**Weeding robot for vegetable rows**

**Who and why**
- An integrator is equipping a lettuce grower whose lanes are weeded by hand. It needs a small battery-driven robot that drives between two rows, hoes the lane and spot-sprays what is left.

**Work**
- Hoe a band at least 140 mm wide and 35 mm deep at 0.1 m/s. The soil is loose and tilled (about 30 kPa cutting resistance), with stones.
- Carry 1 kg of spray liquid and wet a strip at least 150 mm wide.
- Drive at 0.4 m/s between jobs, on slopes up to 10 degrees.
- Work for 2.5 hours on a charge at an average of 85 W.
- Sense obstacles ahead and the crop on both sides.

**Size and mass**
- At most 400 mm wide up to 150 mm above the ground, where the plants stand.
- At most 600 mm high, to pass under crop netting.
- No rigid part lower than 40 mm with the tool raised.
- At most 25 kg without liquid, for two people to lift.

**Site interfaces**
- Charger for 12.8 V lithium iron phosphate packs: 14.6 V, 4 A, 5.5 x 2.1 mm plug.
- The site's own computer, 85 x 56 mm with holes 58 x 49 mm, inside the robot, with its satellite receiver.
- The site's latching stop button at the rear, in a keyed 22 mm hole to IEC 60947-5-1. It must cut all drives and take a 200 N push.

**Conditions**
- Showers, dust and mud. No hose washing.
- Sensors low on the robot must survive a 50 N knock.
- Bystanders must not be able to reach the moving tool from the side.

**Volume and maker**
- 10 a year.
- Built by a small prototype workshop. The volume pays for no moulds or dies, and two people assemble by hand.

## Design

## What the lane and the soil ask

Loaded, the robot weighs about 24 kg, or 235 N. I assume a rolling resistance of 0.2 and a grip of 0.5 on tilled soil. A 10 degree climb then takes 235 x (0.2 + 0.174) = 88 N, and four driven wheels can grip with about 116 N.

The knife must move 160 x 40 x 100 mm³/s of soil. At 30 kPa that is 19 W.

Three hard cases remain: a tine against a buried stone, a 50 N knock on a sensor, and 200 N on the stop button.

## Choosing the layout

| Choice | Taken | Alternative, and why it loses |
|---|---|---|
| Drive | four driven wheels, steered by skidding | Two driven wheels and a castor: with 60% of the weight on them they grip with 70 N, under the 88 needed. |
| Steering | none | Front wheels of 210 x 50 turned by 35 degrees at a 260 mm track reach 415 mm across, over the 400 allowed. |
| Hoe | turning knives | A fixed sweep, even at 140 x 35 mm, drags with 147 N, more than the wheels can grip. |
| Spray tank | low, behind the rear uprights | On the lid it would bring the height to 622 mm. |
| Motors | upright, on worm gearboxes | Only 80 mm lies between the motor plate and the robot's middle. The motor can alone is 87 mm long. |

The box rides 347 mm up, above the plants, on two portals of aluminium profile. The hoe hangs in the middle between the wheels. The box is an octagon, so four sensor arms sit on its 45 degree cheeks with their heads inside its width.

## Wheels that also hold the robot

Each wheel has a 45 W, 60:1 worm gearmotor: 5 N m rated, 9 peak, 45 rpm. That gives π x 0.21 x 45/60 = 0.49 m/s. The climb takes 88 x 0.105 / 4 = 2.3 N m per wheel.

Skidding round on the spot is harder. On firmer soil, at a grip of 0.6, an evenly loaded wheel scrubs with at most 0.6 x 59 = 35 N, or 3.7 N m, and rolling takes another 1.2 N m. That is 4.9 of the 5 N m rated, so almost nothing is left for ruts or a heavier corner, and turning has to be tried on the grower's soil.

A 6001 bearing in a turned housing carries the wheel, whose middle is 41 mm further out. With the robot on two wheels, the 12 mm shaft sees 118 x 41 / 170 = 28 MPa.

## A hoe that undercuts

The blade is a 15 x 3 mm strip with an L-shaped knife at each end, 160 mm across. At 90 rpm the robot creeps 33.3 mm between knives. Each foot reaches 40 mm inward, so the cuts overlap by 6.7 mm.

**Torque.** 19 W at 90 rpm is 2.0 N m. The planetary gearmotor gives 2.5 rated and 4 peak. A slip clutch protects it: 500 N on two linings with a friction of 0.3 and a mean radius of 11.5 mm slips at about 3.4 N m.

**Stone.** At rated torque the wheels push with 4 x 5 / 0.105 = 190 N, over one and a half times their grip on soil.
- Tine, at the top of its bevel: 190 x 35 / 15.7 = 424 MPa. Steel 420 at 48 HRC bears about 1300.
- Spindle, 16 mm, at its guide: 190 x 180 / 400 = 86 MPa, easy for 7075, which yields at about 500.

**Lift.** A Tr8 x 2 screw moves the carriage by 110 mm, and the knives from 70 mm above the ground to 40 mm below, and holds without current. A belt would need a brake. At full depth the spindle's supports are 91.5 mm apart, so the stone loads the lower guide with 190 x 271.5 / 91.5 = 564 N. At a friction of 0.2 that costs 113 N. With weight and bush drag I estimate 135 N, against 180 rated and 240 peak.

**Guard.** An aluminium hood with skirts 15 mm outside the knives ends 55 mm above the ground. Rubber flaps go on down to 15 mm. Front and rear stay open for the weeds. But a hand can bend the rubber in as far as the knives, so the skirts need rigid lower parts that sink onto the soil before the hoe turns and rise above 40 mm with it. Their length, weight and drag have to be worked out.

## Pieces, at ten a year

Nothing here pays for a mould, so shapes come from saw, laser, printer and small machine tools.

| Pieces | Material | Process and what it asks |
|---|---|---|
| Rails, posts, beams, uprights, crossbars, stringers, hangers | 6063-T6 profile, 30 x 30 | sawn; ends that take a bolt are tapped M8 in the core; 5.9 m weighs 4.7 kg |
| Mitre connectors, clutch discs | stainless 304, 3 mm | laser; flat outlines |
| Lid, nose, cheek and side panels | acrylic, 2 and 3 mm | laser; the lid lets satellite signals in |
| Floor, deck, tie plates, tail panel, motor plates | 5052-H32 | laser |
| Guard, battery cradle, hold-down | 5052-H32, 1.5 mm | laser and bend; 1.5 mm inside radii |
| Lift head and foot | 5052-H32 | laser, then milled seats |
| Carriage | 6061-T6 | milled from two sides |
| Bearing housings, hubs | 6061-T6 | turned; hubs broached |
| Spindle; coupling; guide | 7075-T6; stainless 303; acetal | turned |
| Hoe blade | stainless 420 | laser, bend, harden, grind |
| Arms, feet, sensor and camera holders, hood, tray | PETG | printed; arms lie flat, with layers along their length |
| Gasket, pads; flaps; buffers; label | foam; EPDM; NBR; PET | laser |
| Controller | FR4 | etched board |

Bought: gearmotors, wheels, bearings, ball bushes, rods, linear actuator, clutch linings and springs, battery, pump, tank, nozzle, sensors and modules.

## Power, leads and water

The pack holds 12.8 x 18 = 230 Wh. The stop button feeds the lift, pump and valve, and the coil of the relay that supplies the wheel and hoe motors.

Motor leads pass glands in the floor. Encoders and sprayer plug in below it. The ultrasonic sensors' leads leave through grommets in the cheeks, except one that crosses the lid's gasket. The hoe's lead hangs in a loop that follows the stroke.

An 80 degree nozzle 112 mm up wets 2 x 112 x tan 40° = 188 mm.

## Assembly and service

1. Join the portals by the stringers.
2. Build the hoe lift on the bench, bring it up from below and bolt it in.
3. Add the lower ring, floor, drives, wheels and sprayer.
4. Fit battery, electronics, upper ring, panels, arms and lid.
5. Strap in the tank.

The tank lifts out for filling. Ten screws open the lid. The blade comes off downward with one screw.

## Check against the brief

| Target | Verdict |
|---|---|
| Width 400 mm among the plants | met: 356 over the side sensors |
| Height 600 mm | met: 512 at the lid switch |
| Rigid parts above 40 mm | met on hard ground: 48 under the centre sensor; on tilled soil the wheels may sink by more than the 8 to spare, so measure that and raise the sensor to suit |
| Mass 25 kg | estimated 23; to be weighed |
| Hoe 140 x 35 mm at 0.1 m/s | by geometry 159 wide at 35 deep, 40 deep at most; soil to be tested |
| Liquid 1 kg, strip 150 mm | met: 1 litre tank, 188 mm; pattern to be tested |
| 0.4 m/s | met: 0.49 at rated speed |
| Slope 10 degrees | torque suffices, with 2.3 of the 5 N m rated; tips sideways at an estimated 23; to be tested |
| 2.5 h at 85 W | 230 / 85 = 2.7 h with a new pack; 8% is left for ageing and cold, so its renewal or a larger pack has to be settled; to be tested |
| Sensing | three sensors ahead, two sideways; range in crop to be tested |
| Charger, computer, receiver, button hole | met for fit; reception under the lid to be tested |
| Stop button 200 N | tail panel about 100 MPa (5.7 N m / 57 mm³), under its yield of about 190; cut-off to be tested |
| Knock 50 N | to be tested; no reserve in the front arms' sockets, whose walls must grow first |
| Showers, dust, mud | to be tested |
| Tool out of reach from the side | not met: skirts and flaps to 15 mm, but the rubber yields to a hand; reach to be tested with the sinking skirts |
| 10 a year | met: no moulds or dies of our own |

Weak spots that stay open:
- The front arms are slender. A 50 N knock prises their printed sockets with an estimated 12 to 16 MPa across the layers, which bear about 17. Their 4.3 mm walls have to be thickened and worked out again before release. Inspect them after a hard knock.
- Loosened soil on the feet may add 40 N to the lift's 135, which nearly uses up its 180. Measure it in wet soil; if it is more, the controller must lift at half speed, where the screw gives 240.
- The left sensor lead loops out to 239 mm from the middle, above the plants, and can snag. It needs a shorter run, tied to its arm.
## Knives within reach and a blind rear

The rear sensors look out diagonally, so the strip directly behind is not watched, and a reversing robot can run into someone there. The controller must therefore bar reversing, save for 30 mm to free the hoe from a stone; in a blocked lane the robot then waits for help. Its rules lack this bar so far, and the robot can't be released without it.

The sinking skirts aren't in the model that follows yet, and hold up its release.

design.py (build123d, millimetres) builds the pieces and their assembly, and ends with product, the parts list, where each made piece names the folder of its shop programs. Its other words: bodies: what moves as one, the first standing still; joins: how the copies of a body hold; joints: a tree, each at 0 in the pose drawn; holds_by: the pair that keeps a setting, or hand, or load; loose: taken away before the rest moves; stops: copies that meet at the end of a range; couples: gears, screws, belts and cables; rolls: how it runs on the floor; cables: drawn only; order: each copy with the way it comes from, and how far; show: about six seconds of the product at work; along: threaded on before the wire is fixed; digs: goes into the ground; carries: the load of its use; yearly: how many are made in a year; spec: the ratings, loads, sizes and flows of such a product; drives: what moves each axis; tools: tool points with their payload; unit: two parts of one bought reducer or screw. Part 1 of 4:

FILE: design.py
"""Row-crop weeding rover: four skid-steered wheels, a rotary hoe on a lift, and a spot sprayer. The front is toward -y."""

import math
from collections import defaultdict

from build123d import *


CUT, SIDES = Mode.SUBTRACT, (-1, 1)
CLEAR = {2: 2.4, 3: 3.4, 4: 4.5, 5: 5.5, 6: 6.6, 8: 9}  # clearance holes, ISO 273 medium
PILOT = {2.2: 1.7, 2.9: 2.3}  # holes for tapping screws in PETG
lead_in, press, slip = 0.5, 0.01, 0.03  # the chamfer on turned seats; how tight bearings sit; the play of a pilot in its bore

# Profile 30 x 30, light series (0.8 kg/m), slot 8, core for M8
profile, profile_r = 30, 2
slot_w, slot_lip, slot_depth, slot_room, slot_shoulder, slot_floor = 8.2, 1.8, 9, 16.5, 5.6, 9.8
core_d, void_w, void_r, void_at = 6.8, 4.3, 0.8, 11.6  # the core and the four hollow corners
bolt_d, bolt_seat_d, bolt_tap = 8, 14, 17  # end bolts, sunk to the slot's floor
half = profile / 2
slot_nut_l, slot_nut_back, slot_ball_d, slot_ball_at = 14, 7, 3, 4.8
connector_w, connector_t, connector_leg, connector_screws, set_screw_l = 16, 3, 28, (9, 21), 8  # in the lower ring's bottom slots, across each mitre

# Box: an octagon of two rings
box_w, box_h, box_z, nose_l, mitre = 320, 150, 347, 110, 22.5
side_l = 420
corner = (box_w - nose_l) / 2
cheek_l, box_l = corner * math.sqrt(2), side_l + 2 * corner
post_l, post_y = box_h - 2 * profile, 140
beam_l = box_w - 2 * profile
panel_t, seam, gasket_t, gasket_fitted, gasket_w = 3, 1, 3, 2, 26  # a panel ends short of its corners by the seam
thin_panel_t = 2  # the sides and the tail
lid_spacer_d, corner_seal = 12, (12, 2)  # stops for the gasket's squeeze; each wing of the seals behind the seams
floor_t, tie_t, tie_y = 1.5, 1.5, 165
floor_z = box_z + profile
floor_top, box_top = floor_z + floor_t, box_z + box_h
lid_z = box_top + gasket_fitted
panel_screws = {"Nose": (-35, 35), "Cheek": (-53, 53), "Side": (-150, 150)}  # along each face, from its middle
floor_screws = {"Nose": (-25, 25), "Cheek": (-40, 40), "Side": (-185, 0, 185)}
lid_screws = {"Nose": (0,), "Cheek": (), "Side": (-180, -60, 60, 180)}
arm_at, lead_at, lead_z, grommet_hole = 38, 22, 406, 14  # on a cheek, toward its outer end
three_leads = ((0, 2.4), (-2.2, -1.4), (2.2, -1.4))  # in the left front grommet
lid_lead_y, lid_lead_d = -198, 1.6  # one sensor lead leaves through a slit in the gasket, which closes on it
label_w, label_t, label_z = 92, 0.2, 425
rocker_at, rocker_hole = (39, -270), (19.2, 12.9)
stop_z, stop_hole, stop_notch, jack_z, jack_hole = 435, 22.4, (3.2, 13), 396, 8.2  # IEC 60947-5-1 keyed 22 mm hole

# Portals and stringers
upright_x, upright_l, crossbar_z, crossbar_holes = 65, 170, 257, (-29, -9, 9, 29)
portal_y, stringer_z = 175, crossbar_z
crossbar_l, stringer_l = 2 * upright_x - profile, 2 * portal_y - profile
bracket_l, bracket_w, bracket_t, bracket_hole = 28, 20, 4, 17
beam_screws = {-1: (-101, 101), 1: (-118, -82, 101)}  # front: floor; rear: fuse block, relay and motor fuses
clip_z, clip_loop = 280, (-19, 0, 3)

# Wheel drives. Their z runs outward along the axle from the plate's inner face, y is up.
tyre_d, tyre_w, track, rim_d, sipes = 210, 50, 260, 140, 60
wheelbase = 320
axle_z, plate_x = tyre_d / 2, upright_x + half
plate_t, plate_r, plate_top, plate_screws, plate_bore = 5, 35, 135, (93, 123), 24
plate_offset = portal_y - wheelbase / 2
motor_pcd, gear_d, gear_z, gear_w, cover_t, boss_d = 50.8, 70, -46, 19, 3, 12  # wiper motor flange: 3 x M6 on 50.8
worm_at, worm_z, can_d, can_from, can_to, cap_to, ratio = 30, -36, 56, 40, 117, 127, 60
cover_pcd, cover_lug_d, drum_ribs, can_ear_at = 69, 8, 18, 31
shaft_d, shaft_end, thread_d, thread_end = 12, 52, 10, 69
key_w, key_l, key_z, key_depth, keyway_to = 4, 20, 38, 2.5, 7.8  # DIN 6885 key
wheel_bearing, seal, seal_lead = (12, 17.1, 28, 8), (16, 24, 4), 1  # bearing 6001; shaft seal, and the lead-in of its seat
track_z, track_l = plate_t + wheel_bearing[3], 10  # the hardened ring on which the seal runs
housing_d, housing_flange_t, housing_boss_d, housing_l, housing_lip = 64, 5, 36, 15, (17, 2)
hub_z, hub_l, hub_d = track_z + track_l, 30, 26
hub_flange_d, hub_flange_at, hub_flange_t, wheel_pcd, web_t = 56, 15, 8, 42, 8
wheel_z = track / 2 - plate_x

# Arms
arm_w, arm_l, arm_play, arm_facet, arm_flute = 15, 246, 0.2, 1.5, (2.5, 0.5)
arm_top, arm_lean = (144.5, -244, 327), 1
arm_rake = 14
head_w, head_t, head_top, head_facet = 24, 14, 372, 2
ledge_l, ledge_root, ledge_tip = 14, 16, 6  # it keeps an arm from turning on its screw
socket_w, socket_l, socket_screw = 24, 30, 18
socket_floor, socket_r, socket_mouth_r = 4, 2, 2.8  # deep and round in its corners, so that the arm doesn't prise it open
sleeve_w, sleeve_depth, sleeve_floor, sleeve_screw = 21, 12, 5, 6
front_sonar_at, side_sonar_at = (139, -326, 65), (166, -315, 93)
crank_top, crank_h, crank_at, crank_lean, crank_end, rear_sonar_z = 337, 18, 8, 13, 112, 124
rear_splay = 5  # the rear arms stand off from their cheeks, clear of the mud on the tyres
bed_turn = 60  # the rear arms are longer than the printer's bed, and lie across its diagonal
centre_x, centre_w, centre_top, centre_hole_z, centre_knee, centre_crease = 10, 18, 292, 283, 172, 127
centre_sonar_z, centre_reach, centre_t = 60, 25, 13
tape_w, tape_t, tape_down, rear_tape_z = 19, 0.3, 110, 262
lead_d, sleeve_d, motor_lead_d, thin_lead_d, power_lead_d = 2.5, 4.5, 5.5, 3, 4

# Ultrasonic board HC-SR04 and its holder; z is the way it looks, y points to its plug
sonar_w, sonar_h, sonar_t, sonar_cans, sonar_can_d, sonar_can_h = 45, 20, 1.6, 26, 16, 12
sonar_holes, sonar_plug = ((-20.3, -7.8), (20.3, 7.8), (20.3, -7.8), (-20.3, 7.8)), (0, 24.5, -3.1)  # two of the holes are used
holder_w, holder_h, holder_back, holder_floor, holder_screws = 49, 24, -10, -7, ((0, -5), (0, 5))

# Camera 25 x 24 and its case; z is the way it looks, y points away from its ribbon
camera_w, camera_h, camera_t, camera_y, lens_d, lens_h = 25, 24, 1, 2.5, 7, 5.5
camera_holes, ribbon_w = ((-10.5, 12.5), (10.5, 0)), 16  # of the 21 x 12.5 pattern, whose lower pair is in line with the lens
camera_edge, ribbon_z, ribbon_fold = camera_y - camera_h / 2, -2.3, (-11.2, 2.5)  # the ribbon folds back through a slot
case_w, case_top, case_shoulder, case_chin, case_back, back_t, back_screw = 30, 16.5, -12, -21, -4.5, 1.5, (0, -15.5)
lens_z, hinge_z, hinge_reach, hinge_r, prong_t, prong_gap, tilt = 234, 206, 19, 5, 3, 0.1, (-10, 45)
mount_t, mount_from, mount_screw_z = 5, 176, 183
pod_y, pod_t, pod_screws, window_d, window_t = -270, 8, ((-19, 0), (19, 0)), 16, 1.5  # downward camera

# Hoe lift. It is built on the bench: head and foot seat both rods, and pilot the stepper and the spindle's guide.
stroke, carriage_t, buffer_t, buffer_d = 110, 24, 5, 18
lift_head_t, foot_t, hanger_l, rod_seat = 5, 6, 80, 3  # the foot hangs low, so that the spindle is guided close to the blade
lift_head_z, foot_top = floor_z - lift_head_t, stringer_z - half - hanger_l
carriage_top = lift_head_z - buffer_t
carriage_z = carriage_top - carriage_t
rod_d, rod_ys, rod_l = 10, (-50, 78), lift_head_z - foot_top + 2 * rod_seat
bush_d, bush_l, bush_play, bush_flange, bush_pcd, bush_sink = 19, 55, 0.04, (40, 25, 6), 29, (7.5, 4.1)  # flanged ball bush LMH10LUU; long ones take the lead screw's moment
bush_z = carriage_top - bush_l
stop_tube_d, stop_tube_l = 16, bush_z - stroke - buffer_t - foot_top  # under the lower buffers
carriage_r, carriage_w, carriage_end, carriage_relief, carriage_corner, carriage_blend = 26, 40, 13, 8, 6, 9  # its arms are relieved from below
bush_step = bush_flange[1] / 2 + 1  # from a rod to the step beside its bush's flange
lift_y, lift_lead, nut_body_d, nut_pcd = 50, 2, 10.2, 16  # Tr8 x 2, which locks itself, with a flanged nut
nema_w, nema_holes, nema_pilot, stepper_l, home_y, home_d = 42, 31, (22, 2), 40, -35, 8  # NEMA 17 face
lift_opening, lift_lap = ((0, -48, 10), (22, -20, 13), (22, 72, 13), (-14, 72, 13), (-14, -20, 13)), 10  # in the floor; the head covers it
lift_screws = [(x, y) for x in (-32.5, 40.5) for y in (-15, 70)]  # their holes in the floor are wide, so that the floor can't strain the lift
foot_bar, foot_spine_w, foot_window = (184, 32), 22, (39, 18, 16)  # window: x, width, length
hood_r, hood_h, hood_t, hood_screws = 23, 103, 1.6, ((-18, -21), (21, 18))
hoe_lead_r, hoe_lead_turn, hoe_lead_room = 33, -40, 5  # where the motor's lead passes the head

# Hoe
hoe_motor_d, hoe_gear_l, hoe_can_d, hoe_motor_l, hoe_tie_z = 42, 48, 38, 103, 75
hoe_pcd, hoe_pilot, hoe_shaft_d, hoe_shaft_l = 35, (25, 2), 8, 20  # face of a 42 mm planetary gearbox: 4 x M4 on 35
hoe_carrier = (24, 12, 16)  # inside the gearbox: across, from and to
hoe_key_w, hoe_key_l, hoe_key_z, hoe_key_depth, hoe_keyway_to = 2, 16, -10.5, 1.2, 5  # DIN 6885 key
hoe_bearing, hoe_recess = (15, 19.2, 28, 7), (45, 5)  # bearing 6902, and the recess for the screws that keep it
collar_d, collar_l, collar_step, journal_l, socket_depth, pin_z, pin_d = 22, 17, (18, 1), 16, 14, -10, 4
circlip_groove, circlip_t = (14.3, 1.1), 1  # DIN 471 for 15, which carries the lift's pull into the bearing
seat_lead, coupling_lead, socket_play = 0.4, 0.3, 0.08
blade_z, blade_span, blade_h, blade_w, blade_t, blade_r = 70, 160, 60, 15, 3, 5  # raised, the feet lie as high as the gear cases
blade_waist, bevel_l = (32, 8, 45), 45  # the middle's width, and where its taper starts and ends; how high a tine is sharp
blade_foot, blade_relief = 40, 5  # a foot reaches further in than the rover creeps in half a turn; its sole rises behind the edge by this angle
bevel, bevel_land, blade_hrc = 30, 0.3, 48  # the bevel runs down the inside of a tine and along the top of its foot, so that it lifts the soil
heel_r, bevel_run = blade_r + blade_t, (blade_t - bevel_land) / math.tan(math.radians(bevel))
spindle_d, spindle_play, spigot_d, spigot_flats, spigot_play, blade_tap = 16, 0.03, 12, 10, 0.2, 15
# The blade's slip clutch: two disc springs press two linings with 500 N, so that at a friction of 0.3 it slips at 3.4 N m
clutch_d, clutch_disc_t, lining_t, blade_bush, clutch_washer_t = 30, 3, 1.5, (14, 5), 2
disc_spring, disc_spring_free, disc_spring_fitted = (12.2, 25, 0.7), 1.6, 1.1  # DIN 2093 C 25
spigot_l = blade_t + 2 * (clutch_disc_t + lining_t + disc_spring_fitted)  # the screw seats on its end, which sets the springs
coupling_z, spindle_z = carriage_z + hoe_recess[1], blade_z + blade_h + lining_t + clutch_disc_t - spigot_l
spindle_l = coupling_z - collar_l + socket_depth - spindle_z
guide_d, guide_flange_d, guide_flange_t, guide_l, guide_pcd = 28, 48, 6, 24, 38
guide_bore, guide_nose = spindle_d + 0.2, (18, 1, 8)  # the nose scrapes the spindle: across, its length, and where its cone ends

# Guard over the blade and down both gaps between the tyres, with a rubber flap on each side
guard_x, guard_l, guard_t, guard_r, guard_low, guard_corner = 95, 170, 1.5, 1.5, 55, 8
guard_peak, guard_screws = (30, 98), (174, 22)  # the corner of its top between the motor cans; the pitches of its screws
guard_z = foot_top - foot_t - guard_t
flap_t, flap_z, flap_h, rivet_d, rivet_grip, rivet_z, rivet_ys = 2, 15, 58, 4, 4, 64, (-54, -18, 18, 54)

# Battery
pack_at, pack_w, pack_l, pack_h = (-90, -35), 70, 200, 80
strap_t, strap_r, strap_w, strap_screw_y, strap_l = 1.5, 1.5, 30, 113, 244
cradle_wall_l, cradle_wall_h, cradle_play, cradle_window, pad_l, pad_y = 140, 16, 0.75, (44, 104), 24, 82
pack_z, strap_h = floor_top + strap_t, pack_h + gasket_fitted

# Sprayer, low behind the rear portal and outside the box. The tank lifts out to be filled, emptied and rinsed
tank_w, tank_l, tank_h, tank_r, tank_wall, tank_y, tank_z = 140, 92, 102, 8, 1.5, 284, 135
sump_z, sump_slope, outlet_d, outlet_l, neck_y, neck_d, neck_l, cap_d = 7, 5, 8, 14, 18, 38, 16, 44
tray_y, tray_t, tray_wall, tray_play, tray_lip, tray_h = portal_y + half, 4, 3, 1, 15, 92
tray_flange, tray_screw_zs, tray_windows = (20, 4), (188, 218), ((40, 211, 46, 30), (40, 284, 46, 76))  # windows: x, y, width, length
tank_strap_y, tank_strap_w, tank_strap_t = 258, 20, 1.2
hose_d, hose_bore, hose_r, hose_z, barb_d, barb_l, squeeze = 8, 5, 24, 121, 6, 12, 0.1
pump_y, pump_z, pump_l, pump_head, pump_port, pump_ear = 210, 186, 64, (30, 28, 24), 8, (20, 3)
pillar_w, valve_h, nozzle_l, tank_coupling_d = 10, 23, 23, 16

# Electronics
gland_hole, socket_hole, standoff_hole, standoff_l, clinch_hole = 12.4, 8.2, 4.2, 8, 6.4
motor_gland, hoe_gland, encoder_socket, sprayer_socket = (50, 208), (17, -80), (38, 142), (0, pump_y)
ribbon_slot, ribbon_hole = (-22, -240), (26, 8)
fan_at, fan_w, fan_t, fan_holes, outlet_at, vent_hole = (90, -115), 70, 15, 61.5, (-88, 122), 64
duct_x, duct_from, duct_to, duct_w, duct_t = 65, -45, 90, 30, 1.2
spacer_l, deck_t = 30, floor_t
spacers = ((-72, -204), (72, -204), (-58, -263), (58, -263), (-18, -122))
deck_outline = ((48, -304), (82, -258), (82, -154), (27, -154), (27, -94))
deck_window = (116, 48)  # under the controller
deck_z = floor_top + spacer_l
board_z = deck_z + standoff_l
board_w, board_l, board_t, board_r, board_y, board_holes = 150, 76, 1.6, 3, -195, (140, 66)
computer_y, computer_holes = -273, ((-39, -24.5), (19, -24.5), (-39, 24.5), (19, 24.5))  # 58 x 49 pattern
modules = {"Satellite module": ((0, -108), 40, 24), "Radio module": ((0, -140), 40, 16), "Inertial module": ((62, -248), 24, 16)}
bridges, bridge_w, bridge_holes = {"left": (-29, 256), "right": (29, 256), "hoe": (108, 40)}, 50, 40
plugs = {  # on the controller, from its middle
    "left front sonar": (-69, -17), "left side sonar": (-69, 0), "centre sonar": (-69, 17), "fan": (-55, 14),
    "right front sonar": (69, -17), "right side sonar": (69, 0), "radio": (69, 17), "hoe bridge": (52, 14),
    "left rear sonar": (-58, 32), "left rear encoder": (-44.5, 32), "left front encoder": (-31, 32), "left bridge": (-15, 32), "home": (0, 32),
    "right bridge": (15, 32), "right front encoder": (31, 32), "right rear encoder": (44.5, 32), "right rear sonar": (58, 32),
    "logic supply": (-56, -31), "computer": (2, -32), "stop button": (18, -31), "lift": (36, -32), "sprayer": (52, -32)}


# ---------------------------------------------------------------- sketches and places

def discs(d, z=0, at=((0, 0),), plane=Plane.XY):
    with BuildSketch(plane.offset(z)) as s:
        with Locations(*at):
            Circle(d / 2)
    return s.sketch


def pads(w, l, z=0, at=((0, 0),), r=0, plane=Plane.XY):
    with BuildSketch(plane.offset(z)) as s:
        with Locations(*at):
            RectangleRounded(w, l, r) if r else Rectangle(w, l)
    return s.sketch


def polygon(points, plane=Plane.XY):
    with BuildSketch(plane) as s:
        Polygon(*points, align=None)
    return s.sketch


def hexagon(flats, z=0):
    with BuildSketch(Plane.XY.offset(z)) as s:
        RegularPolygon(flats / 2, 6, major_radius=False)
    return s.sketch


def section(*points):
    """Half a section, as (radius, z), to revolve about Z."""
    return polygon(points, Plane.XZ)


def belted(*circles):
    """The outline of a belt round circles (x, y, r), which are listed anticlockwise."""
    corners = []
    for (x0, y0, r0), (x1, y1, r1) in zip(circles, circles[1:] + circles[:1]):
        out = math.atan2(y1 - y0, x1 - x0) - math.acos((r0 - r1) / math.hypot(x1 - x0, y1 - y0))
        corners += [(x + r * math.cos(out), y + r * math.sin(out)) for x, y, r in ((x0, y0, r0), (x1, y1, r1))]
    with BuildSketch() as s:
        Polygon(*corners, align=None)
        for x, y, r in set(circles):
            with Locations((x, y)):
                Circle(r)
    return s.sketch


def polar(pcd, count, start=0):
    return [(pcd / 2 * math.cos(a), pcd / 2 * math.sin(a)) for a in (math.radians(start + 360 * k / count) for k in range(count))]


def corners(w, l, at=(0, 0)):
    return [(at[0] + i * w / 2, at[1] + j * l / 2) for j in SIDES for i in SIDES]


def mirrored(points):
    """The right half of an outline, and its mirror image."""
    return [*points, *((-x, y) for x, y in reversed(points) if x)]


def facing(point, z, x=None):
    return Plane(origin=point, x_dir=x, z_dir=z).location


def spot(place, *point):
    return tuple((place * Pos(*point)).position)


def way(place, *direction):
    return tuple(round(v, 6) for v in (place * Pos(*direction)).position - place.position)


UNDER, BEHIND, AHEAD = Rot(180, 0, 0), Rot(-90, 0, 0), Rot(90, 0, 0)  # turn z to -z, +y and -y

# The eight faces of the box: x along the face, y inward, on the ground. The last number is the way to a cheek's outer end.
cheek_x, cheek_y = (box_w - corner) / 2, (box_l - corner) / 2
faces = {name: (kind, Pos(x, y, 0) * Rot(0, 0, turn), outer) for name, kind, x, y, turn, outer in (
    ("left", "Side", -box_w / 2, 0, 270, 0), ("right", "Side", box_w / 2, 0, 90, 0),
    ("left front", "Cheek", -cheek_x, -cheek_y, 315, -1), ("right front", "Cheek", cheek_x, -cheek_y, 45, 1),
    ("left rear", "Cheek", -cheek_x, cheek_y, 225, 1), ("right rear", "Cheek", cheek_x, cheek_y, 135, -1),
    ("nose", "Nose", 0, -box_l / 2, 0, 0), ("tail", "Nose", 0, box_l / 2, 180, 0))}
face_l = {"Side": side_l, "Cheek": cheek_l, "Nose": nose_l}
arm_place = Pos(*arm_top) * Rot(-arm_rake, arm_lean, 45)  # the right front arm hangs along its -z
arm_end = socket_floor + arm_l
front_sonar_place = facing(front_sonar_at, (0, -1, 0), (1, 0, 0))
side_sonar_place = facing(side_sonar_at, (1, 0, 0), (0, 1, 0))
splayed = Pos(0, head_top, 0) * Rot(-rear_splay, 0, 0) * Pos(0, -head_top, 0)  # a rear arm's back, seen from its cheek


def ring_holes(screws):
    return [spot(place, s, half, 0)[:2] for kind, place, _ in faces.values() for s in screws[kind]]


def octagon(inset=0):
    slant = inset * math.tan(math.radians(mitre))
    quarter = [(nose_l / 2 - slant, box_l / 2 - inset), (box_w / 2 - inset, side_l / 2 - slant)]
    return mirrored([*((x, -y) for x, y in quarter), *reversed(quarter)])


def leg_x(z):
    """The middle of a rear arm's leg, along its cheek."""
    return crank_at - (crank_top - z) * math.tan(math.radians(crank_lean))


# ---------------------------------------------------------------- frame

def profile_outline():
    slot = [(slot_w / 2, 0), (slot_w / 2, slot_lip), (slot_room / 2, slot_lip), (slot_room / 2, slot_shoulder), (slot_floor / 2, slot_depth)]
    side = [(half, half), *((x, half - depth) for x, depth in mirrored(slot))]
    return [p for x, y in ((1, 0), (0, 1), (-1, 0), (0, -1)) for p in ((x * u - y * v, y * u + x * v) for u, v in side)]


def profile_section(start):
    with BuildSketch(Plane.YZ.offset(start)) as s:
        Polygon(*profile_outline(), align=None)
        fillet([v for v in s.vertices() if abs(v.X) == abs(v.Y) == half], profile_r)
        Circle(core_d / 2, mode=CUT)
        with GridLocations(2 * void_at, 2 * void_at, 2, 2):
            RectangleRounded(void_w, void_w, void_r, mode=CUT)
    return s.sketch


def profile_bar(length, mitred=False, tapped=(), bolts=()):
    """A length of profile along X, with its ends tapped, and with sunk bolts (x, the face that takes the head)."""
    with BuildPart() as p:
        extrude(profile_section(-length / 2), amount=length)
        for end in SIDES if mitred else ():
            slant = profile * math.tan(math.radians(mitre))
            wedge = [(end * length / 2, -half), (end * (length / 2 - slant), half), (end * length, half), (end * length, -half)]
            extrude(polygon(wedge), amount=profile, both=True, mode=CUT)
        for end in tapped:
            extrude(discs(bolt_d, end * (length - bolt_tap) / 2, plane=Plane.YZ), amount=bolt_tap / 2, both=True, mode=CUT)
        for x, face in bolts:
            with Locations(facing(Vector(x, 0, 0) + Vector(face) * half, face)):
                CounterBoreHole(CLEAR[bolt_d] / 2, bolt_seat_d / 2, slot_depth, profile)
    return p.part


post_bolts = [(s * post_y, (0, 0, 1)) for s in SIDES]
lower_bolts = [(s * post_y, (0, 0, -1)) for s in SIDES] + [(s * portal_y, (0, -1, 0)) for s in SIDES]
beam_bolts = [(s * upright_x, (0, 0, 1)) for s in SIDES]
upright_bolts = [(crossbar_z - box_z + upright_l / 2, (0, 0, 1))]
stringer_bolts = [(0, (0, 0, 1))]


def make_nose_rail():
    return profile_bar(nose_l, mitred=True)


def make_cheek_rail():
    return profile_bar(cheek_l, mitred=True)


def make_upper_side_rail():
    return profile_bar(side_l, mitred=True, bolts=post_bolts)


def make_lower_side_rail():
    return profile_bar(side_l, mitred=True, bolts=lower_bolts)


def make_post():
    return profile_bar(post_l, tapped=SIDES)


def make_beam():
    return profile_bar(beam_l, tapped=SIDES, bolts=beam_bolts)


def make_upright():
    return profile_bar(upright_l, tapped=(1,), bolts=upright_bolts)


def make_stringer():
    return profile_bar(stringer_l, bolts=stringer_bolts)


def make_hanger():
    return profile_bar(hanger_l, tapped=SIDES)


def connector_holes(leg):
    a = math.radians(mitre)
    return [(leg * far * math.cos(a), far * math.sin(a)) for far in connector_screws]


def connector_outline():
    """About the crossing of two rails' middles; y points into the box."""
    a, w = math.radians(mitre), connector_w / 2
    end = [(connector_leg * math.cos(a) - s * w * math.sin(a), connector_leg * math.sin(a) + s * w * math.cos(a)) for s in SIDES]
    with BuildSketch() as s:
        Polygon(*mirrored([(0, -w / math.cos(a)), *end, (0, w / math.cos(a))]), align=None)
        fillet(s.vertices(), 1.5)
    return s.sketch


def make_mitre_connector():
    """Its set screws bite into the slots' floors, and jack it against their lips."""
    with BuildPart() as p:
        extrude(connector_outline(), amount=connector_t)
        with Locations(*connector_holes(-1), *connector_holes(1)):
            Hole(5 / 2)
    return p.part


def make_crossbar():
    with BuildPart() as p:
        add(profile_bar(crossbar_l, tapped=SIDES))
        extrude(discs(CLEAR[3], at=[(x, 0) for x in crossbar_holes], plane=Plane.XZ), amount=half, both=True, mode=CUT)
    return p.part


def make_corner_bracket():
    with BuildPart() as p:
        gusset = [(0, 0), (bracket_l, 0), (bracket_l, bracket_t), (bracket_t, bracket_l), (0, bracket_l)]
        extrude(polygon(gusset, Plane.XZ), amount=bracket_w / 2, both=True)
        extrude(pads(bracket_l, bracket_w - 5, bracket_t, [(bracket_t + bracket_l / 2, 0)]), amount=bracket_l, mode=CUT)
        extrude(discs(CLEAR[5], at=[(bracket_hole, 0)]), amount=bracket_t, mode=CUT)
        extrude(discs(CLEAR[5], at=[(0, bracket_hole)], plane=Plane.YZ), amount=bracket_t, mode=CUT)
    return p.part


def make_slot_nut(d):
    """It can be rolled in through the slot, and its sprung ball keeps it in place. Its origin lies in the profile's face; x runs along the slot."""
    with BuildPart() as p:
        extrude(polygon(mirrored([(3.9, -1.2), (3.9, -slot_lip), (6.2, -slot_lip), (6.2, -3.4), (5, -5.6), (3.2, -slot_nut_back)]), Plane.YZ), amount=slot_nut_l / 2, both=True)
        Hole(d / 2)
        with Locations((slot_ball_at, 0, slot_ball_d / 2 - slot_depth)):
            Sphere(slot_ball_d / 2)
    return p.part


# ---------------------------------------------------------------- box

glands = [*corners(2 * motor_gland[0], 2 * motor_gland[1]), hoe_gland]
panel_sockets = [*corners(2 * encoder_socket[0], 2 * encoder_socket[1]), sprayer_socket]
bridge_posts = [post for at in bridges.values() for post in corners(bridge_holes, bridge_holes, at)]
strap_screws = [(pack_at[0], pack_at[1] + end * strap_screw_y) for end in SIDES]
fan_screws = corners(fan_holes, fan_holes, fan_at)
tie_screws = [(x, y) for x, y in ring_holes(floor_screws) if y > tie_y]


def lift_outline(lap=0):
    return belted(*((x, y, r + lap) for x, y, r in lift_opening))


def make_floor():
    with BuildPart() as p:
        with BuildSketch() as s:
            Polygon(*octagon(0.5), align=None)
            fillet(s.vertices(), 3)
            with GridLocations(box_w - profile, 2 * post_y, 2, 2):
                RectangleRounded(profile + 2, profile + 2, 1, mode=CUT)
            with Locations(ribbon_slot):
                SlotOverall(*ribbon_hole, mode=CUT)
            add(lift_outline(), mode=CUT)
        extrude(amount=floor_t)
        for d, places in (
                (CLEAR[5], [*ring_holes(floor_screws), *((x, end * portal_y) for end in SIDES for x in beam_screws[end]), *lift_screws, *fan_screws]),
                (CLEAR[4], spacers), (CLEAR[3], [(x, pod_y + y) for x, y in pod_screws]),
                (gland_hole, [*glands, (0, pod_y)]), (socket_hole, panel_sockets), (vent_hole, [fan_at, outlet_at]),
                (clinch_hole, strap_screws), (standoff_hole, bridge_posts)):
            extrude(discs(d, at=places), amount=floor_t, mode=CUT)
    return p.part


def make_tie_plate():
    with BuildPart() as p:
        with BuildSketch() as s:
            Polygon(*octagon(2), align=None)
            Polygon(*octagon(profile - 2), align=None, mode=CUT)
            with Locations((0, tie_y - box_l / 2)):
                Rectangle(2 * box_w, box_l, mode=CUT)
            fillet(s.vertices(), 3)
            add(discs(CLEAR[5], at=tie_screws), mode=CUT)
        extrude(amount=tie_t)
    return p.part


def panel(width, holes, thickness=panel_t):
    """A wall of the box; holes are (x, height above the ground, diameter)."""
    with BuildPart() as p:
        with BuildSketch():
            RectangleRounded(width - 2 * seam, box_h, 1, align=(Align.CENTER, Align.MIN))
            for x, z, d in holes:
                with Locations((x, z - box_z)):
                    Circle(d / 2, mode=CUT)
        extrude(amount=thickness)
    return p.part


def panel_holes(kind):
    return [(x, z, CLEAR[5]) for x in panel_screws[kind] for z in (box_z + half, box_top - half)]


def make_nose_panel():
    return panel(nose_l, [*panel_holes("Nose"), (0, box_z + half, CLEAR[5])])


def make_tail_panel():
    with BuildPart() as p:
        add(panel(nose_l, [*panel_holes("Nose"), (0, stop_z, stop_hole), (0, jack_z, jack_hole)], thin_panel_t))
        extrude(pads(*stop_notch, at=[(0, stop_z - box_z + stop_notch[1] / 2)]), amount=thin_panel_t, mode=CUT)
    return p.part


def make_side_panel():
    return panel(side_l, panel_holes("Side"), thin_panel_t)


def make_cheek_panel():
    screws = [(arm_at if x > 0 and z < lead_z else x, z, d) for x, z, d in panel_holes("Cheek")]
    return panel(cheek_l, [*screws, (lead_at, lead_z, grommet_hole)])


def make_lid():
    with BuildPart() as p:
        with BuildSketch() as s:
            Polygon(*octagon(), align=None)
            fillet(s.vertices(), 3)
            add(discs(CLEAR[6], at=ring_holes(lid_screws)), mode=CUT)
            with Locations(rocker_at):
                Rectangle(*rocker_hole, mode=CUT)
        extrude(amount=panel_t)
    return p.part


def make_gasket():
    """It laps the panels' top edges, so that what runs off the lid stays outside."""
    with BuildPart() as p:
        with BuildSketch():
            Polygon(*octagon(-panel_t), align=None)
            Polygon(*octagon(gasket_w), align=None, mode=CUT)
            add(discs(lid_spacer_d, at=ring_holes(lid_screws)), mode=CUT)
            with Locations((box_w / 2, lid_lead_y)):
                Rectangle(2 * profile, lid_lead_d, mode=CUT)
        extrude(amount=gasket_t)
    return p.part


def make_corner_seal():
    """Behind a seam, from the floor to the upper ring; y points into the box."""
    (wing, t), a = corner_seal, math.radians(mitre)
    x, y = wing * math.cos(a), wing * math.sin(a)
    with BuildPart() as p:
        extrude(polygon(mirrored([(0, 0), (x, y), (x - t * math.sin(a), y + t * math.cos(a)), (0, t / math.cos(a))])), amount=post_l - floor_t)
    return p.part


def make_label():
    with BuildPart() as p:
        with BuildSketch():
            RectangleRounded(label_w, label_w, 1)
        extrude(amount=label_t)
    return p.part


# ---------------------------------------------------------------- wheel drives

def make_motor_plate():
    with BuildPart() as p:
        with BuildSketch():
            left, right, top, r = -plate_offset - half, -plate_offset + half, plate_top, 4
            add(belted((0, 0, plate_r), (right - r, top - r, r), (left + r, top - r, r)))
            Circle(plate_bore / 2, mode=CUT)
            add(discs(CLEAR[6], at=[*polar(motor_pcd, 3, 60), *((-plate_offset, y) for y in plate_screws)]), mode=CUT)
        extrude(amount=plate_t)
    return p.part


def make_bearing_housing():
    seat, width, lead, lip = (wheel_bearing[2] - press) / 2, wheel_bearing[3], lead_in, housing_l - housing_lip[1]
    with BuildPart() as p:
        revolve(section(
            (seat + lead, 0), (housing_d / 2 - lead, 0), (housing_d / 2, lead), (housing_d / 2, housing_flange_t - lead), (housing_d / 2 - lead, housing_flange_t),
            (housing_boss_d / 2, housing_flange_t), (housing_boss_d / 2, housing_l - lead), (housing_boss_d / 2 - lead, housing_l),
            (housing_lip[0] / 2, housing_l), (housing_lip[0] / 2, lip), (seal[1] / 2, lip), (seal[1] / 2, width + seal_lead), (seal[1] / 2 + lead, width),
            (seat, width), (seat, lead)), Axis.Z)
        with PolarLocations(motor_pcd / 2, 3, 60):
            Hole(CLEAR[6] / 2)
    return p.part


def make_hub():
    bore, body, flange, lead = shaft_d / 2, hub_d / 2, hub_flange_d / 2, lead_in
    seat = hub_flange_at + hub_flange_t
    with BuildPart() as p:
        revolve(section(
            (bore + lead, 0), (body - lead, 0), (body, lead),
            (body, hub_flange_at), (flange - lead, hub_flange_at), (flange, hub_flange_at + lead), (flange, seat - lead), (flange - lead, seat),
            (body, seat), (body, hub_l - lead), (body - lead, hub_l), (bore + lead, hub_l), (bore, hub_l - lead), (bore, lead)), Axis.Z)
        extrude(pads(keyway_to, key_w, at=[(keyway_to / 2, 0)]), amount=hub_l, mode=CUT)
        with PolarLocations(wheel_pcd / 2, 4, 45):
            Hole(5 / 2)
    return p.part


WORM = Plane(origin=(worm_at, 0, worm_z), x_dir=(1, 0, 0), z_dir=(0, 1, 0))  # the armature's axis in a right-hand gearmotor
cover_lugs, can_ears = polar(cover_pcd, 3, -90), [(0, s * can_ear_at) for s in SIDES]


def make_right_gear_case():
    neck = gear_z + gear_w
    with BuildPart() as p:
        extrude(discs(gear_d, gear_z), amount=gear_w)
        fillet(p.edges().sort_by(Axis.Z)[-1], 2)
        extrude(discs(plate_bore - 0.3, neck), amount=plate_t - 1 - neck)
        extrude(discs(boss_d, neck, polar(motor_pcd, 3, 60)), amount=-neck)
        with BuildSketch(Plane.XY.offset(neck)):
            with PolarLocations(motor_pcd / 4 + 3, 3, 60):
                Rectangle(motor_pcd / 4, 3)
        extrude(amount=-neck - 3)
        with BuildSketch(Plane.XY.offset(neck)):
            with PolarLocations(motor_pcd / 4 + 7, 3, 0):
                Rectangle(motor_pcd / 2 - 5, 3)
        extrude(amount=7)
        with BuildSketch(Plane.XY.offset(neck - 2)):
            with PolarLocations(gear_d / 2 - 3.5, drum_ribs, 10):
                Rectangle(6, 1.6)
        extrude(amount=5)
        extrude(discs(cover_lug_d, gear_z, cover_lugs), amount=8)
        extrude(discs(19, -30, plane=WORM), amount=can_from + 30)
        extrude(discs(can_d, can_from, plane=WORM), amount=-5.5)
        extrude(discs(8, can_from, can_ears, WORM), amount=-5.5)
        extrude(discs(5, can_from, can_ears, WORM), amount=2.5)
        extrude(discs(gear_d - 10, gear_z), amount=gear_w - 2.5, mode=CUT)
        extrude(discs(13, -18, plane=WORM), amount=44, mode=CUT)
        extrude(discs(8.1, -27, plane=WORM), amount=can_from + 27, mode=CUT)
        extrude(discs(15.1, gear_z), amount=plate_t - gear_z, mode=CUT)
        extrude(discs(6, at=polar(motor_pcd, 3, 60)), amount=-14, mode=CUT)
    return p.part


def make_left_gear_case():
    with BuildPart() as p:
        add(mirror(make_right_gear_case(), Plane.YZ, mode=Mode.PRIVATE))
    return p.part


motor_socket = (0, 28, gear_z - cover_t - 3)  # where the lead enters, from above


def make_gear_cover():
    with BuildPart() as p:
        extrude(discs(gear_d - 4, gear_z), amount=-cover_t)
        fillet(p.edges().sort_by(Axis.Z)[0], 1.5)
        extrude(discs(cover_lug_d, gear_z, cover_lugs), amount=-1.5)
        extrude(discs(5.5, gear_z, cover_lugs), amount=-cover_t - 1)
        extrude(pads(16, 18, gear_z - cover_t, [(0, motor_socket[1] - 9)], 2), amount=-7)
    return p.part


def make_motor_can():
    """With its magnets, its bush and the encoder's cap."""
    with BuildPart() as p:
        revolve(section(
            (can_d / 2, can_from), (can_d / 2, can_to - 3), (can_d / 2 - 3, can_to), (17, can_to), (17, cap_to - 1), (16, cap_to), (0, cap_to),
            (0, cap_to - 2), (15, cap_to - 2), (15, can_to + 1), (4.05, can_to + 1), (4.05, can_to - 7), (25.5, can_to - 7), (25.5, 104),
            (19.6, 104), (19.6, 58), (25.5, 58), (25.5, can_from)), Axis.Z)
    return p.part


def make_armature():
    """With its worm, commutator and encoder magnet."""
    with BuildPart() as p:
        revolve(section(
            (0, -26.8), (4, -26.8), (4, -15), (5, -15), (5, 15), (4, 15), (4, 42), (9, 42), (9, 52), (16, 54), (16, 59), (19, 59), (19, 103), (16, 103),
            (16, 108), (4, 109), (4, can_to + 2), (8, can_to + 2), (8, can_to + 6), (0, can_to + 6)), Axis.Z)
    return p.part


def keyed(floor, z, width, length):
    """A key's outline on the floor of its seat."""
    with BuildSketch(Plane.YZ.offset(floor)) as s:
        with Locations((0, z)):
            SlotOverall(length, width, rotation=90)
    return s.sketch


def make_output_shaft():
    """With its worm wheel."""
    wheel, journal, slide = worm_at - 5.5, shaft_d / 2, shaft_d / 2 - 0.02
    with BuildPart() as p:
        revolve(section(
            (0, worm_z - 6), (wheel, worm_z - 6), (wheel, worm_z + 6), (7.5, worm_z + 6), (7.5, plate_t), (journal, plate_t), (journal, track_z), (slide, track_z),
            (slide, shaft_end - 0.5), (slide - 0.5, shaft_end), (thread_d / 2, shaft_end), (thread_d / 2, thread_end - 1), (thread_d / 2 - 1, thread_end), (0, thread_end)), Axis.Z)
        extrude(keyed(journal - key_depth, key_z, key_w, key_l), amount=key_w, mode=CUT)
    return p.part


def make_key(floor, width, length):
    with BuildPart() as p:
        extrude(keyed(floor, 0, width - 0.02, length - 0.02), amount=width)
    return p.part


def make_shaft_seal():
    lip, outside, width = seal[0] / 2 - 0.25, seal[1] / 2 + 0.1, seal[2]  # free, before it is fitted
    with BuildPart() as p:
        revolve(section((outside, 0), (outside, width), (lip + 0.6, width), (lip, 1.6), (lip, 1.2), (lip + 1.6, 1), (lip + 1.6, width - 1.2), (outside - 1.2, width - 1.2), (outside - 1.2, 0)), Axis.Z)
    return p.part


def make_seal_track():
    bore, outside = shaft_d / 2, seal[0] / 2
    with BuildPart() as p:
        revolve(section((bore, 0), (outside - 0.5, 0), (outside, 1), (outside, track_l), (bore, track_l)), Axis.Z)
    return p.part


def make_rim():
    seat, edge = rim_d / 2, tyre_w / 2 - 5
    with BuildPart() as p:
        rim = [(hub_d / 2 + 0.05, web_t / 2), (31, web_t / 2), (36, 2.5), (seat - 6, 2.5), (seat - 3, 6), (seat - 3, edge + 2.5), (seat + 5, edge + 2.5), (seat + 5, edge), (seat, edge)]
        revolve(section(*rim, *((r, -z) for r, z in reversed(rim))), Axis.Z)
        with BuildSketch():
            with PolarLocations(49, 8, 22.5):
                Circle(12.5)
            with PolarLocations(wheel_pcd / 2, 4, 45):
                Circle(CLEAR[5] / 2)
        extrude(amount=web_t, both=True, mode=CUT)
    return p.part


def make_tyre():
    crown, seat, wall, bead = tyre_d / 2, rim_d / 2, tyre_w / 2, tyre_w / 2 - 5
    with BuildPart() as p:
        with BuildSketch(Plane.XZ):
            with BuildLine():
                Polyline((seat + 11, -wall), (seat + 5.5, -bead), (seat, -bead), (seat, bead), (seat + 5.5, bead), (seat + 11, wall), (crown - 7, wall))
                ThreePointArc((crown - 7, wall), (crown - 3.4, wall - 1.5), (crown - 1.7, wall - 5))
                ThreePointArc((crown - 1.7, wall - 5), (crown, 0), (crown - 1.7, 5 - wall))
                ThreePointArc((crown - 1.7, 5 - wall), (crown - 3.4, 1.5 - wall), (crown - 7, -wall))
                Line((crown - 7, -wall), (seat + 11, -wall))
            make_face()
            with Locations((seat + 16, 0)):
                RectangleRounded(23, tyre_w - 14, 9, mode=CUT)
            with Locations((crown, -5), (crown, 5)):
                Rectangle(5, 1.6, mode=CUT)
        revolve(axis=Axis.Z)
        with BuildSketch(Plane.YZ.offset(crown - 3.5)) as sipe:
            for side in SIDES:
                Polygon((0, side * 7), (1.6, side * 7), (6.6, side * (wall + 1)), (5, side * (wall + 1)), align=None)
            Polygon((-5.5, -5), (-3.9, -5), (-1.9, 5), (-3.5, 5), align=None)
        cutter = extrude(amount=5, mode=Mode.PRIVATE)
        with PolarLocations(0, sipes):
            add(cutter, mode=CUT)
    return p.part


# ---------------------------------------------------------------- arms

def ledge(top):
    """An arm's ledge, as (reach behind the arm, height)."""
    return [(0, top - ledge_root), (ledge_l, top - ledge_tip), (ledge_l, top), (0, top)]


def head_place(cheek):
    _, face, outer = faces[cheek]
    return face * Pos(outer * arm_at, -panel_t, 0)


def make_right_arm_head():
    """Its back lies at y = 0, on the cheek, under which its ledge hooks; z is the height above the ground."""
    cheek, arm = Plane.XZ, Plane(head_place("right front").inverse() * arm_place)
    screw = Plane(arm.location * Pos(0, 0, -socket_screw) * AHEAD)
    low = arm_top[2] - 5
    with BuildPart() as p:
        extrude(pads(head_w, head_top - low, at=[(0, (head_top + low) / 2)], r=3, plane=cheek), amount=head_t)
        chamfer(p.faces().sort_by(Axis.Y)[0].edges(), head_facet)
        extrude(polygon(ledge(box_z), Plane.YZ), amount=head_w / 2, both=True)
        extrude(pads(socket_w, socket_w, r=1.5, plane=arm), amount=-socket_l)
        extrude(pads(arm_w + 2 * arm_play, arm_w + 2 * arm_play, -socket_floor, r=socket_r, plane=arm), amount=-socket_l, mode=CUT)
        extrude(pads(arm_w + 2, arm_w + 2, -socket_l, r=socket_mouth_r, plane=arm), amount=1, taper=40, mode=CUT)
        extrude(discs(CLEAR[5], at=[(0, box_z + half)], plane=cheek), amount=head_t, mode=CUT)
        extrude(discs(CLEAR[3], plane=screw), amount=socket_w, mode=CUT)
        extrude(discs(6.4, sleeve_w / 2, plane=screw), amount=socket_w / 2, mode=CUT)
    return p.part


def make_left_arm_head():
    with BuildPart() as p:
        add(mirror(make_right_arm_head(), Plane.YZ, mode=Mode.PRIVATE))
    return p.part


def make_front_arm():
    """Along -z from its top; the upper screw comes from -y, the lower one from +y."""
    width, depth = arm_flute
    with BuildPart() as p:
        extrude(pads(arm_w, arm_w), amount=-arm_l)
        chamfer(p.edges().filter_by(Axis.Z), arm_facet)
        chamfer(p.edges().filter_by(Plane.XY), 0.6)
        with BuildSketch():
            with PolarLocations(arm_w / 2, 4):
                Polygon((0, -width / 2), (0, width / 2), (-depth, width / 2 - depth), (-depth, depth - width / 2), align=None)
        extrude(amount=-arm_l, mode=CUT)
        extrude(discs(PILOT[2.9], at=[(0, socket_floor - socket_screw), (0, sleeve_screw - arm_l)], plane=Plane.XZ), amount=arm_w, both=True, mode=CUT)
    return p.part


def make_right_foot():
    """Drawn about the lower end of its arm, with the axes of the product."""
    origin = Pos(*spot(arm_place, 0, 0, -arm_end)).inverse()
    arm, ahead, aside = Plane(origin * arm_place * Pos(0, 0, -arm_end)), Plane(origin * front_sonar_place), Plane(origin * side_sonar_place)
    screw = Plane(arm.location * Pos(0, 0, sleeve_screw) * BEHIND)
    with BuildPart() as p:
        extrude(pads(sleeve_w, sleeve_w, -sleeve_floor, r=1.5, plane=arm), amount=sleeve_floor + sleeve_depth)
        extrude(pads(sonar_w, sonar_h, holder_floor, r=2, plane=ahead), amount=-4)
        extrude(pads(4.4, 4.4, holder_floor, sonar_holes, r=2, plane=ahead), amount=-holder_floor - sonar_t)
        extrude(pads(30, 11, holder_floor, [(1, sonar_h / 2 + 3.5)], plane=ahead), amount=-16)
        extrude(pads(10, holder_h - 2, holder_back, r=2, plane=aside), amount=-8)
        extrude(pads(arm_w + 2 * arm_play, arm_w + 2 * arm_play, plane=arm), amount=3 * sleeve_depth, mode=CUT)
        extrude(pads(arm_w + 2, arm_w + 2, sleeve_depth, plane=arm), amount=-1, taper=40, mode=CUT)
        extrude(discs(CLEAR[3], plane=screw), amount=sleeve_w, mode=CUT)
        extrude(discs(PILOT[2.2], at=sonar_holes, plane=ahead), amount=-9, mode=CUT)
        extrude(discs(PILOT[2.9], holder_back, holder_screws, aside), amount=-7.2, mode=CUT)
    return p.part


def make_left_foot():
    with BuildPart() as p:
        add(mirror(make_right_foot(), Plane.YZ, mode=Mode.PRIVATE))
    return p.part


def make_left_rear_arm():
    """A flat crank, with a wedge on its back that lies on the cheek. In the turned plane, x points toward the cheek's outer end and y up along the arm."""
    flat = Plane(Rot(0, 0, bed_turn))
    cheek = Plane(flat.location * splayed.inverse())
    across = Plane(cheek.location * Plane.YZ.offset(arm_at).location)
    under, outer, inner, r = crank_top - crank_h, arm_at + head_w / 2, arm_at - head_w / 2, 2.5
    wedge = [*ledge(box_z), (0, head_top - 2 * r), (-head_t / 2, head_top - 2 * r), (-head_t / 2, box_z - ledge_root)]
    with BuildPart() as p:
        with BuildSketch(flat) as s:
            Polygon((leg_x(crank_end) - arm_w / 2, crank_end), (leg_x(crank_end) + arm_w / 2, crank_end), (leg_x(under) + arm_w / 2, under), (outer, under),
                    (outer, head_top), (inner, head_top), (inner, crank_top), (crank_at - arm_w / 2, crank_top), align=None)
            fillet(s.vertices(), r)
            add(discs(PILOT[2.9], at=[(leg_x(rear_sonar_z) + x, rear_sonar_z + y) for x, y in holder_screws]), mode=CUT)
        extrude(amount=head_t)
        extrude(polygon([(z, -reach) for reach, z in wedge], across), amount=head_w / 2, both=True)
        extrude(discs(CLEAR[5], at=[(arm_at, box_z + half)], plane=cheek), amount=head_t, mode=CUT)
        extrude(discs(10, head_t, [(arm_at, box_z + half)], cheek), amount=head_t, mode=CUT)
    return p.part


def make_right_rear_arm():
    with BuildPart() as p:
        add(mirror(make_left_rear_arm(), Plane.YZ, mode=Mode.PRIVATE))
    return p.part


def make_centre_arm():
    """Its back lies at y = 0, on the crossbar, under which its ledge hooks; z is the height above the ground."""
    low = centre_sonar_z - holder_h / 2
    with BuildPart() as p:
        with BuildSketch(Plane.YZ):
            Polygon((0, centre_top), (-centre_t, centre_top), (-centre_t, centre_knee), (-centre_t - centre_reach, centre_crease), (-centre_t - centre_reach, low),
                    (-centre_reach, low), (-centre_reach, centre_crease - 3), (0, centre_knee - 3), *ledge(crossbar_z - half), align=None)
        extrude(amount=centre_w / 2, both=True)
        for d, heights in ((CLEAR[5], (crossbar_z, centre_hole_z)), (CLEAR[4], (mount_screw_z,)), (PILOT[2.9], [centre_sonar_z + y for _, y in holder_screws])):
            extrude(discs(d, at=[(0, z) for z in heights], plane=Plane.XZ), amount=centre_t + centre_reach, mode=CUT)
    return p.part


def make_sonar_holder():
    with BuildPart() as p:
        extrude(pads(holder_w, holder_h, holder_back, r=1.5), amount=-holder_back)
        extrude(pads(sonar_w + 0.6, sonar_h + 0.6, holder_floor), amount=-holder_floor, mode=CUT)
        extrude(pads(5.4, 5.4, holder_floor, sonar_holes), amount=-holder_floor - sonar_t)
        extrude(pads(12, holder_h / 2, -5, [(0, holder_h / 2)]), amount=5, mode=CUT)
        extrude(discs(PILOT[2.2], at=sonar_holes), amount=-8.5, mode=CUT)
        with Locations(*holder_screws):
            Hole(CLEAR[3] / 2, -holder_back)
    return p.part

def make_sonar_board():
    with BuildPart() as p:
        extrude(pads(sonar_w, sonar_h, r=0.5), amount=-sonar_t)
        extrude(pads(9, 4, -sonar_t, [(-12, 1), (0, 0), (12, -1)]), amount=-1.6)
        extrude(pads(10.2, 2.5, -sonar_t, [(0, sonar_h / 2 - 1.25)]), amount=-2.5)
        extrude(pads(8.3, 7, sonar_plug[2], [(0, sonar_h / 2 + 3.5)]), amount=0.3, both=True)
        extrude(pads(0.8, 2.4, at=[(2.54 * (k - 1.5), sonar_h / 2 - 2) for k in range(4)]), amount=0.8)
        extrude(discs(2.3, at=sonar_holes), amount=-sonar_t, mode=CUT)
    return p.part


def make_transducer():
    with BuildPart() as p:
        r = sonar_can_d / 2
        revolve(section((0, 0), (r, 0), (r, sonar_can_h - 0.5), (r - 0.5, sonar_can_h), (r - 1.8, sonar_can_h), (r - 1.8, sonar_can_h - 3), (0, sonar_can_h - 6)), Axis.Z)
    return p.part


def make_crystal():
    with BuildPart() as p:
        extrude(pads(10, 3.6, r=1.7), amount=3.5)
    return p.part


def make_sonar_plug():
    with BuildPart() as p:
        extrude(pads(10.2, 14, sonar_plug[2], [(0, sonar_plug[1] - 7)]), amount=1.3, both=True)
        extrude(pads(8.3, 7, sonar_plug[2], [(0, sonar_h / 2 + 3.5)]), amount=0.28, both=True, mode=CUT)
    return p.part


def make_tape(depth, lead):
    """Round an arm and the lead that lies on its -y face."""
    with BuildPart() as p:
        for grow, mode in ((tape_t, Mode.ADD), (0, CUT)):
            x, y, far = arm_w / 2 + grow, -arm_w / 2 - grow, depth - arm_w / 2 + grow
            extrude(polygon(mirrored([(lead / 2 + grow, y - lead - 0.4), (x, y), (x, far)])), amount=tape_w / 2, both=True, mode=mode)
    return p.part


# ---------------------------------------------------------------- cameras

def make_camera():
    with BuildPart() as p:
        extrude(pads(camera_w, camera_h, at=[(0, camera_y)], r=2), amount=-camera_t)
        extrude(pads(8.5, 8.5), amount=3)
        extrude(discs(lens_d), amount=lens_h)
        extrude(discs(3, lens_h), amount=-0.5, mode=CUT)
        extrude(pads(20, 5, -camera_t, [(0, camera_edge + 2.5)]), amount=-2.5)
        extrude(discs(CLEAR[2], at=camera_holes), amount=-camera_t, mode=CUT)
    return p.part


def shield(z, chin):
    with BuildSketch(Plane.XY.offset(z)) as s:
        Polygon(*mirrored([(1.5 * prong_t + prong_gap + 1, chin), (case_w / 2, case_shoulder), (case_w / 2, case_top)]), align=None)
        fillet(s.vertices().filter_by_position(Axis.Y, case_shoulder, case_top), 3)
    return s.sketch


def make_camera_case():
    pivot, wall = (hinge_z - lens_z, lens_h - hinge_r), 1.5
    with BuildPart() as p:
        extrude(shield(case_back, case_chin), amount=lens_h - case_back)
        for side in SIDES:
            with BuildSketch(Plane.YZ.offset(side * (prong_t + prong_gap))):
                with Locations(pivot):
                    Circle(hinge_r)
                    Rectangle(case_chin - pivot[0], 2 * hinge_r, align=(Align.MIN, Align.CENTER))
                    Circle(CLEAR[3] / 2, mode=CUT)
            extrude(amount=prong_t / 2, both=True)
        extrude(pads(camera_w + 0.8, camera_h + 0.8, case_back, [(0, camera_y)], 2), amount=lens_h - wall - case_back, mode=CUT)
        extrude(pads(5.4, 5.4, 0, camera_holes), amount=lens_h - wall)
        extrude(pads(ribbon_w + 2, 2 * ribbon_fold[1], case_back, [(0, ribbon_fold[0] + ribbon_fold[1] / 2)]), amount=4, mode=CUT)
        extrude(discs(lens_d + 0.6), amount=lens_h, mode=CUT)
        extrude(discs(2, at=camera_holes), amount=0.2 - camera_t)
        extrude(discs(PILOT[2.2], case_back, [back_screw]), amount=7, mode=CUT)
    return p.part


def make_camera_back():
    with BuildPart() as p:
        extrude(shield(case_back, case_chin + 2), amount=-back_t)
        extrude(pads(camera_w + 0.4, camera_h + 0.4, case_back, [(0, camera_y)], 2), amount=0.8)
        extrude(discs(4, case_back, camera_holes), amount=-case_back - camera_t)
        extrude(pads(ribbon_w + 2, ribbon_fold[1], case_back, [(0, ribbon_fold[0])]), amount=-back_t, mode=CUT)
        extrude(discs(CLEAR[2], case_back, [back_screw]), amount=-back_t, mode=CUT)
    return p.part


def make_camera_mount():
    """Drawn about its hinge. The middle ear has a stop for the case's chin at each end of the tilt."""
    pitch, foot, low = 2 * (prong_t + prong_gap), hinge_reach, mount_from - hinge_z
    chin = case_chin + lens_z - hinge_z
    back_stop, front_stop = (chin * math.cos(math.radians(a)) - hinge_r * abs(math.sin(math.radians(a))) for a in tilt)
    with BuildPart() as p:
        extrude(pads(2 * pitch + prong_t, back_stop - low, -foot, [(0, (back_stop + low) / 2)], 2, Plane.XZ), amount=mount_t)
        for x in (-pitch, 0, pitch):
            with BuildSketch(Plane.YZ.offset(x)):
                Circle(hinge_r)
                Polygon((0, -hinge_r), (foot - mount_t, -hinge_r - 8), (foot - mount_t, hinge_r - 1), (0, hinge_r - 1), align=None)
                if x == 0:
                    Polygon((4.5, 0), (foot - mount_t, 0), (foot - mount_t, back_stop), (4.5, back_stop), align=None)
                    Polygon((0, -hinge_r), (0, front_stop), (-10, front_stop), (-10, -2), align=None)
                Circle(CLEAR[3] / 2, mode=CUT)
            extrude(amount=prong_t / 2, both=True)
        extrude(discs(CLEAR[4], -foot, [(0, mount_screw_z - hinge_z)], Plane.XZ), amount=mount_t, mode=CUT)
    return p.part


def make_camera_pod():
    with BuildPart() as p:
        with BuildSketch():
            with Locations((0, camera_y)):
                RectangleRounded(46, camera_h + 6, 3)
            Rectangle(9, 9, mode=CUT)
            add(discs(PILOT[2.2], at=camera_holes), mode=CUT)
            add(discs(PILOT[2.9], at=pod_screws), mode=CUT)
        extrude(amount=pod_t)
        extrude(discs(window_d + 0.3, pod_t), amount=-window_t, mode=CUT)
    return p.part


def make_camera_window():
    with BuildPart() as p:
        extrude(discs(window_d), amount=window_t)
    return p.part


# ---------------------------------------------------------------- hoe and lift

hoe_screws, guide_screws = polar(hoe_pcd, 4, 45), polar(guide_pcd, 3, 90)
nut_screws = [(x, lift_y + y) for x, y in polar(nut_pcd, 2)]
stepper_screws = corners(nema_holes, nema_holes, (0, lift_y))
rods = [(0, y) for y in rod_ys]
bush_screws = [(x, y) for _, y in rods for x, _ in polar(bush_pcd, 2)]
foot_holes = [(side * upright_x, 0) for side in SIDES]
hoe_lead_at, = polar(2 * hoe_lead_r, 1, hoe_lead_turn)


def hood_outline(wall=0):
    return belted((0, 0, hood_r + wall), (*hoe_lead_at, hoe_lead_room + wall))


def rod_socket():
    """What a rod's seat takes out of a plate, down from its face."""
    r = (rod_d + slip) / 2
    with BuildPart() as p:
        revolve(section((0, 0), (r + coupling_lead, 0), (r, -coupling_lead), (r, -rod_seat), (CLEAR[4] / 2, -rod_seat), (CLEAR[4] / 2, -foot_t), (0, -foot_t)), Axis.Z)
    return p.part


def foot_outline():
    with BuildSketch() as s:
        add(belted((*rods[0], foot_spine_w / 2), (0, 0, guide_flange_d / 2 + 2), (*rods[1], foot_spine_w / 2), (0, 0, guide_flange_d / 2 + 2)))
        RectangleRounded(*foot_bar, 3)
        add(pads(*foot_window[1:], at=[(s * foot_window[0], 0) for s in SIDES], r=5), mode=CUT)
        add(discs(CLEAR[bolt_d], at=foot_holes), mode=CUT)
    return s.sketch


def make_lift_foot():
    with BuildPart() as p:
        extrude(foot_outline(), amount=foot_t)
        Hole((guide_d + slip) / 2)
        with Locations(*guide_screws, *corners(*guard_screws)):
            Hole(4 / 2)
        with Locations(*((x, y, foot_t) for x, y in rods)):
            add(rod_socket(), mode=CUT)
    return p.part


def make_lift_head():
    with BuildPart() as p:
        extrude(lift_outline(lift_lap), amount=lift_head_t)
        extrude(hood_outline(), amount=lift_head_t, mode=CUT)
        for d, places in ((nema_pilot[0] + slip, [(0, lift_y)]), (CLEAR[3], [*stepper_screws, *hood_screws]), (4, lift_screws), (home_d, [(0, home_y)])):
            extrude(discs(d, at=places), amount=lift_head_t, mode=CUT)
        with Locations(*(Pos(x, y) * UNDER for x, y in rods)):
            add(rod_socket(), mode=CUT)
    return p.part


def carriage_outline(grow=0):
    with BuildSketch() as s:
        with Locations((0, sum(rod_ys) / 2)):
            RectangleRounded(carriage_w + 2 * grow, rod_ys[1] - rod_ys[0] + 2 * (carriage_end + grow), carriage_corner + grow)
        Circle(carriage_r + grow)
        fillet([v for v in s.vertices() if abs(v.Y) < carriage_r + grow and math.isclose(abs(v.X), carriage_w / 2 + grow)], carriage_blend - grow)
    return s.sketch
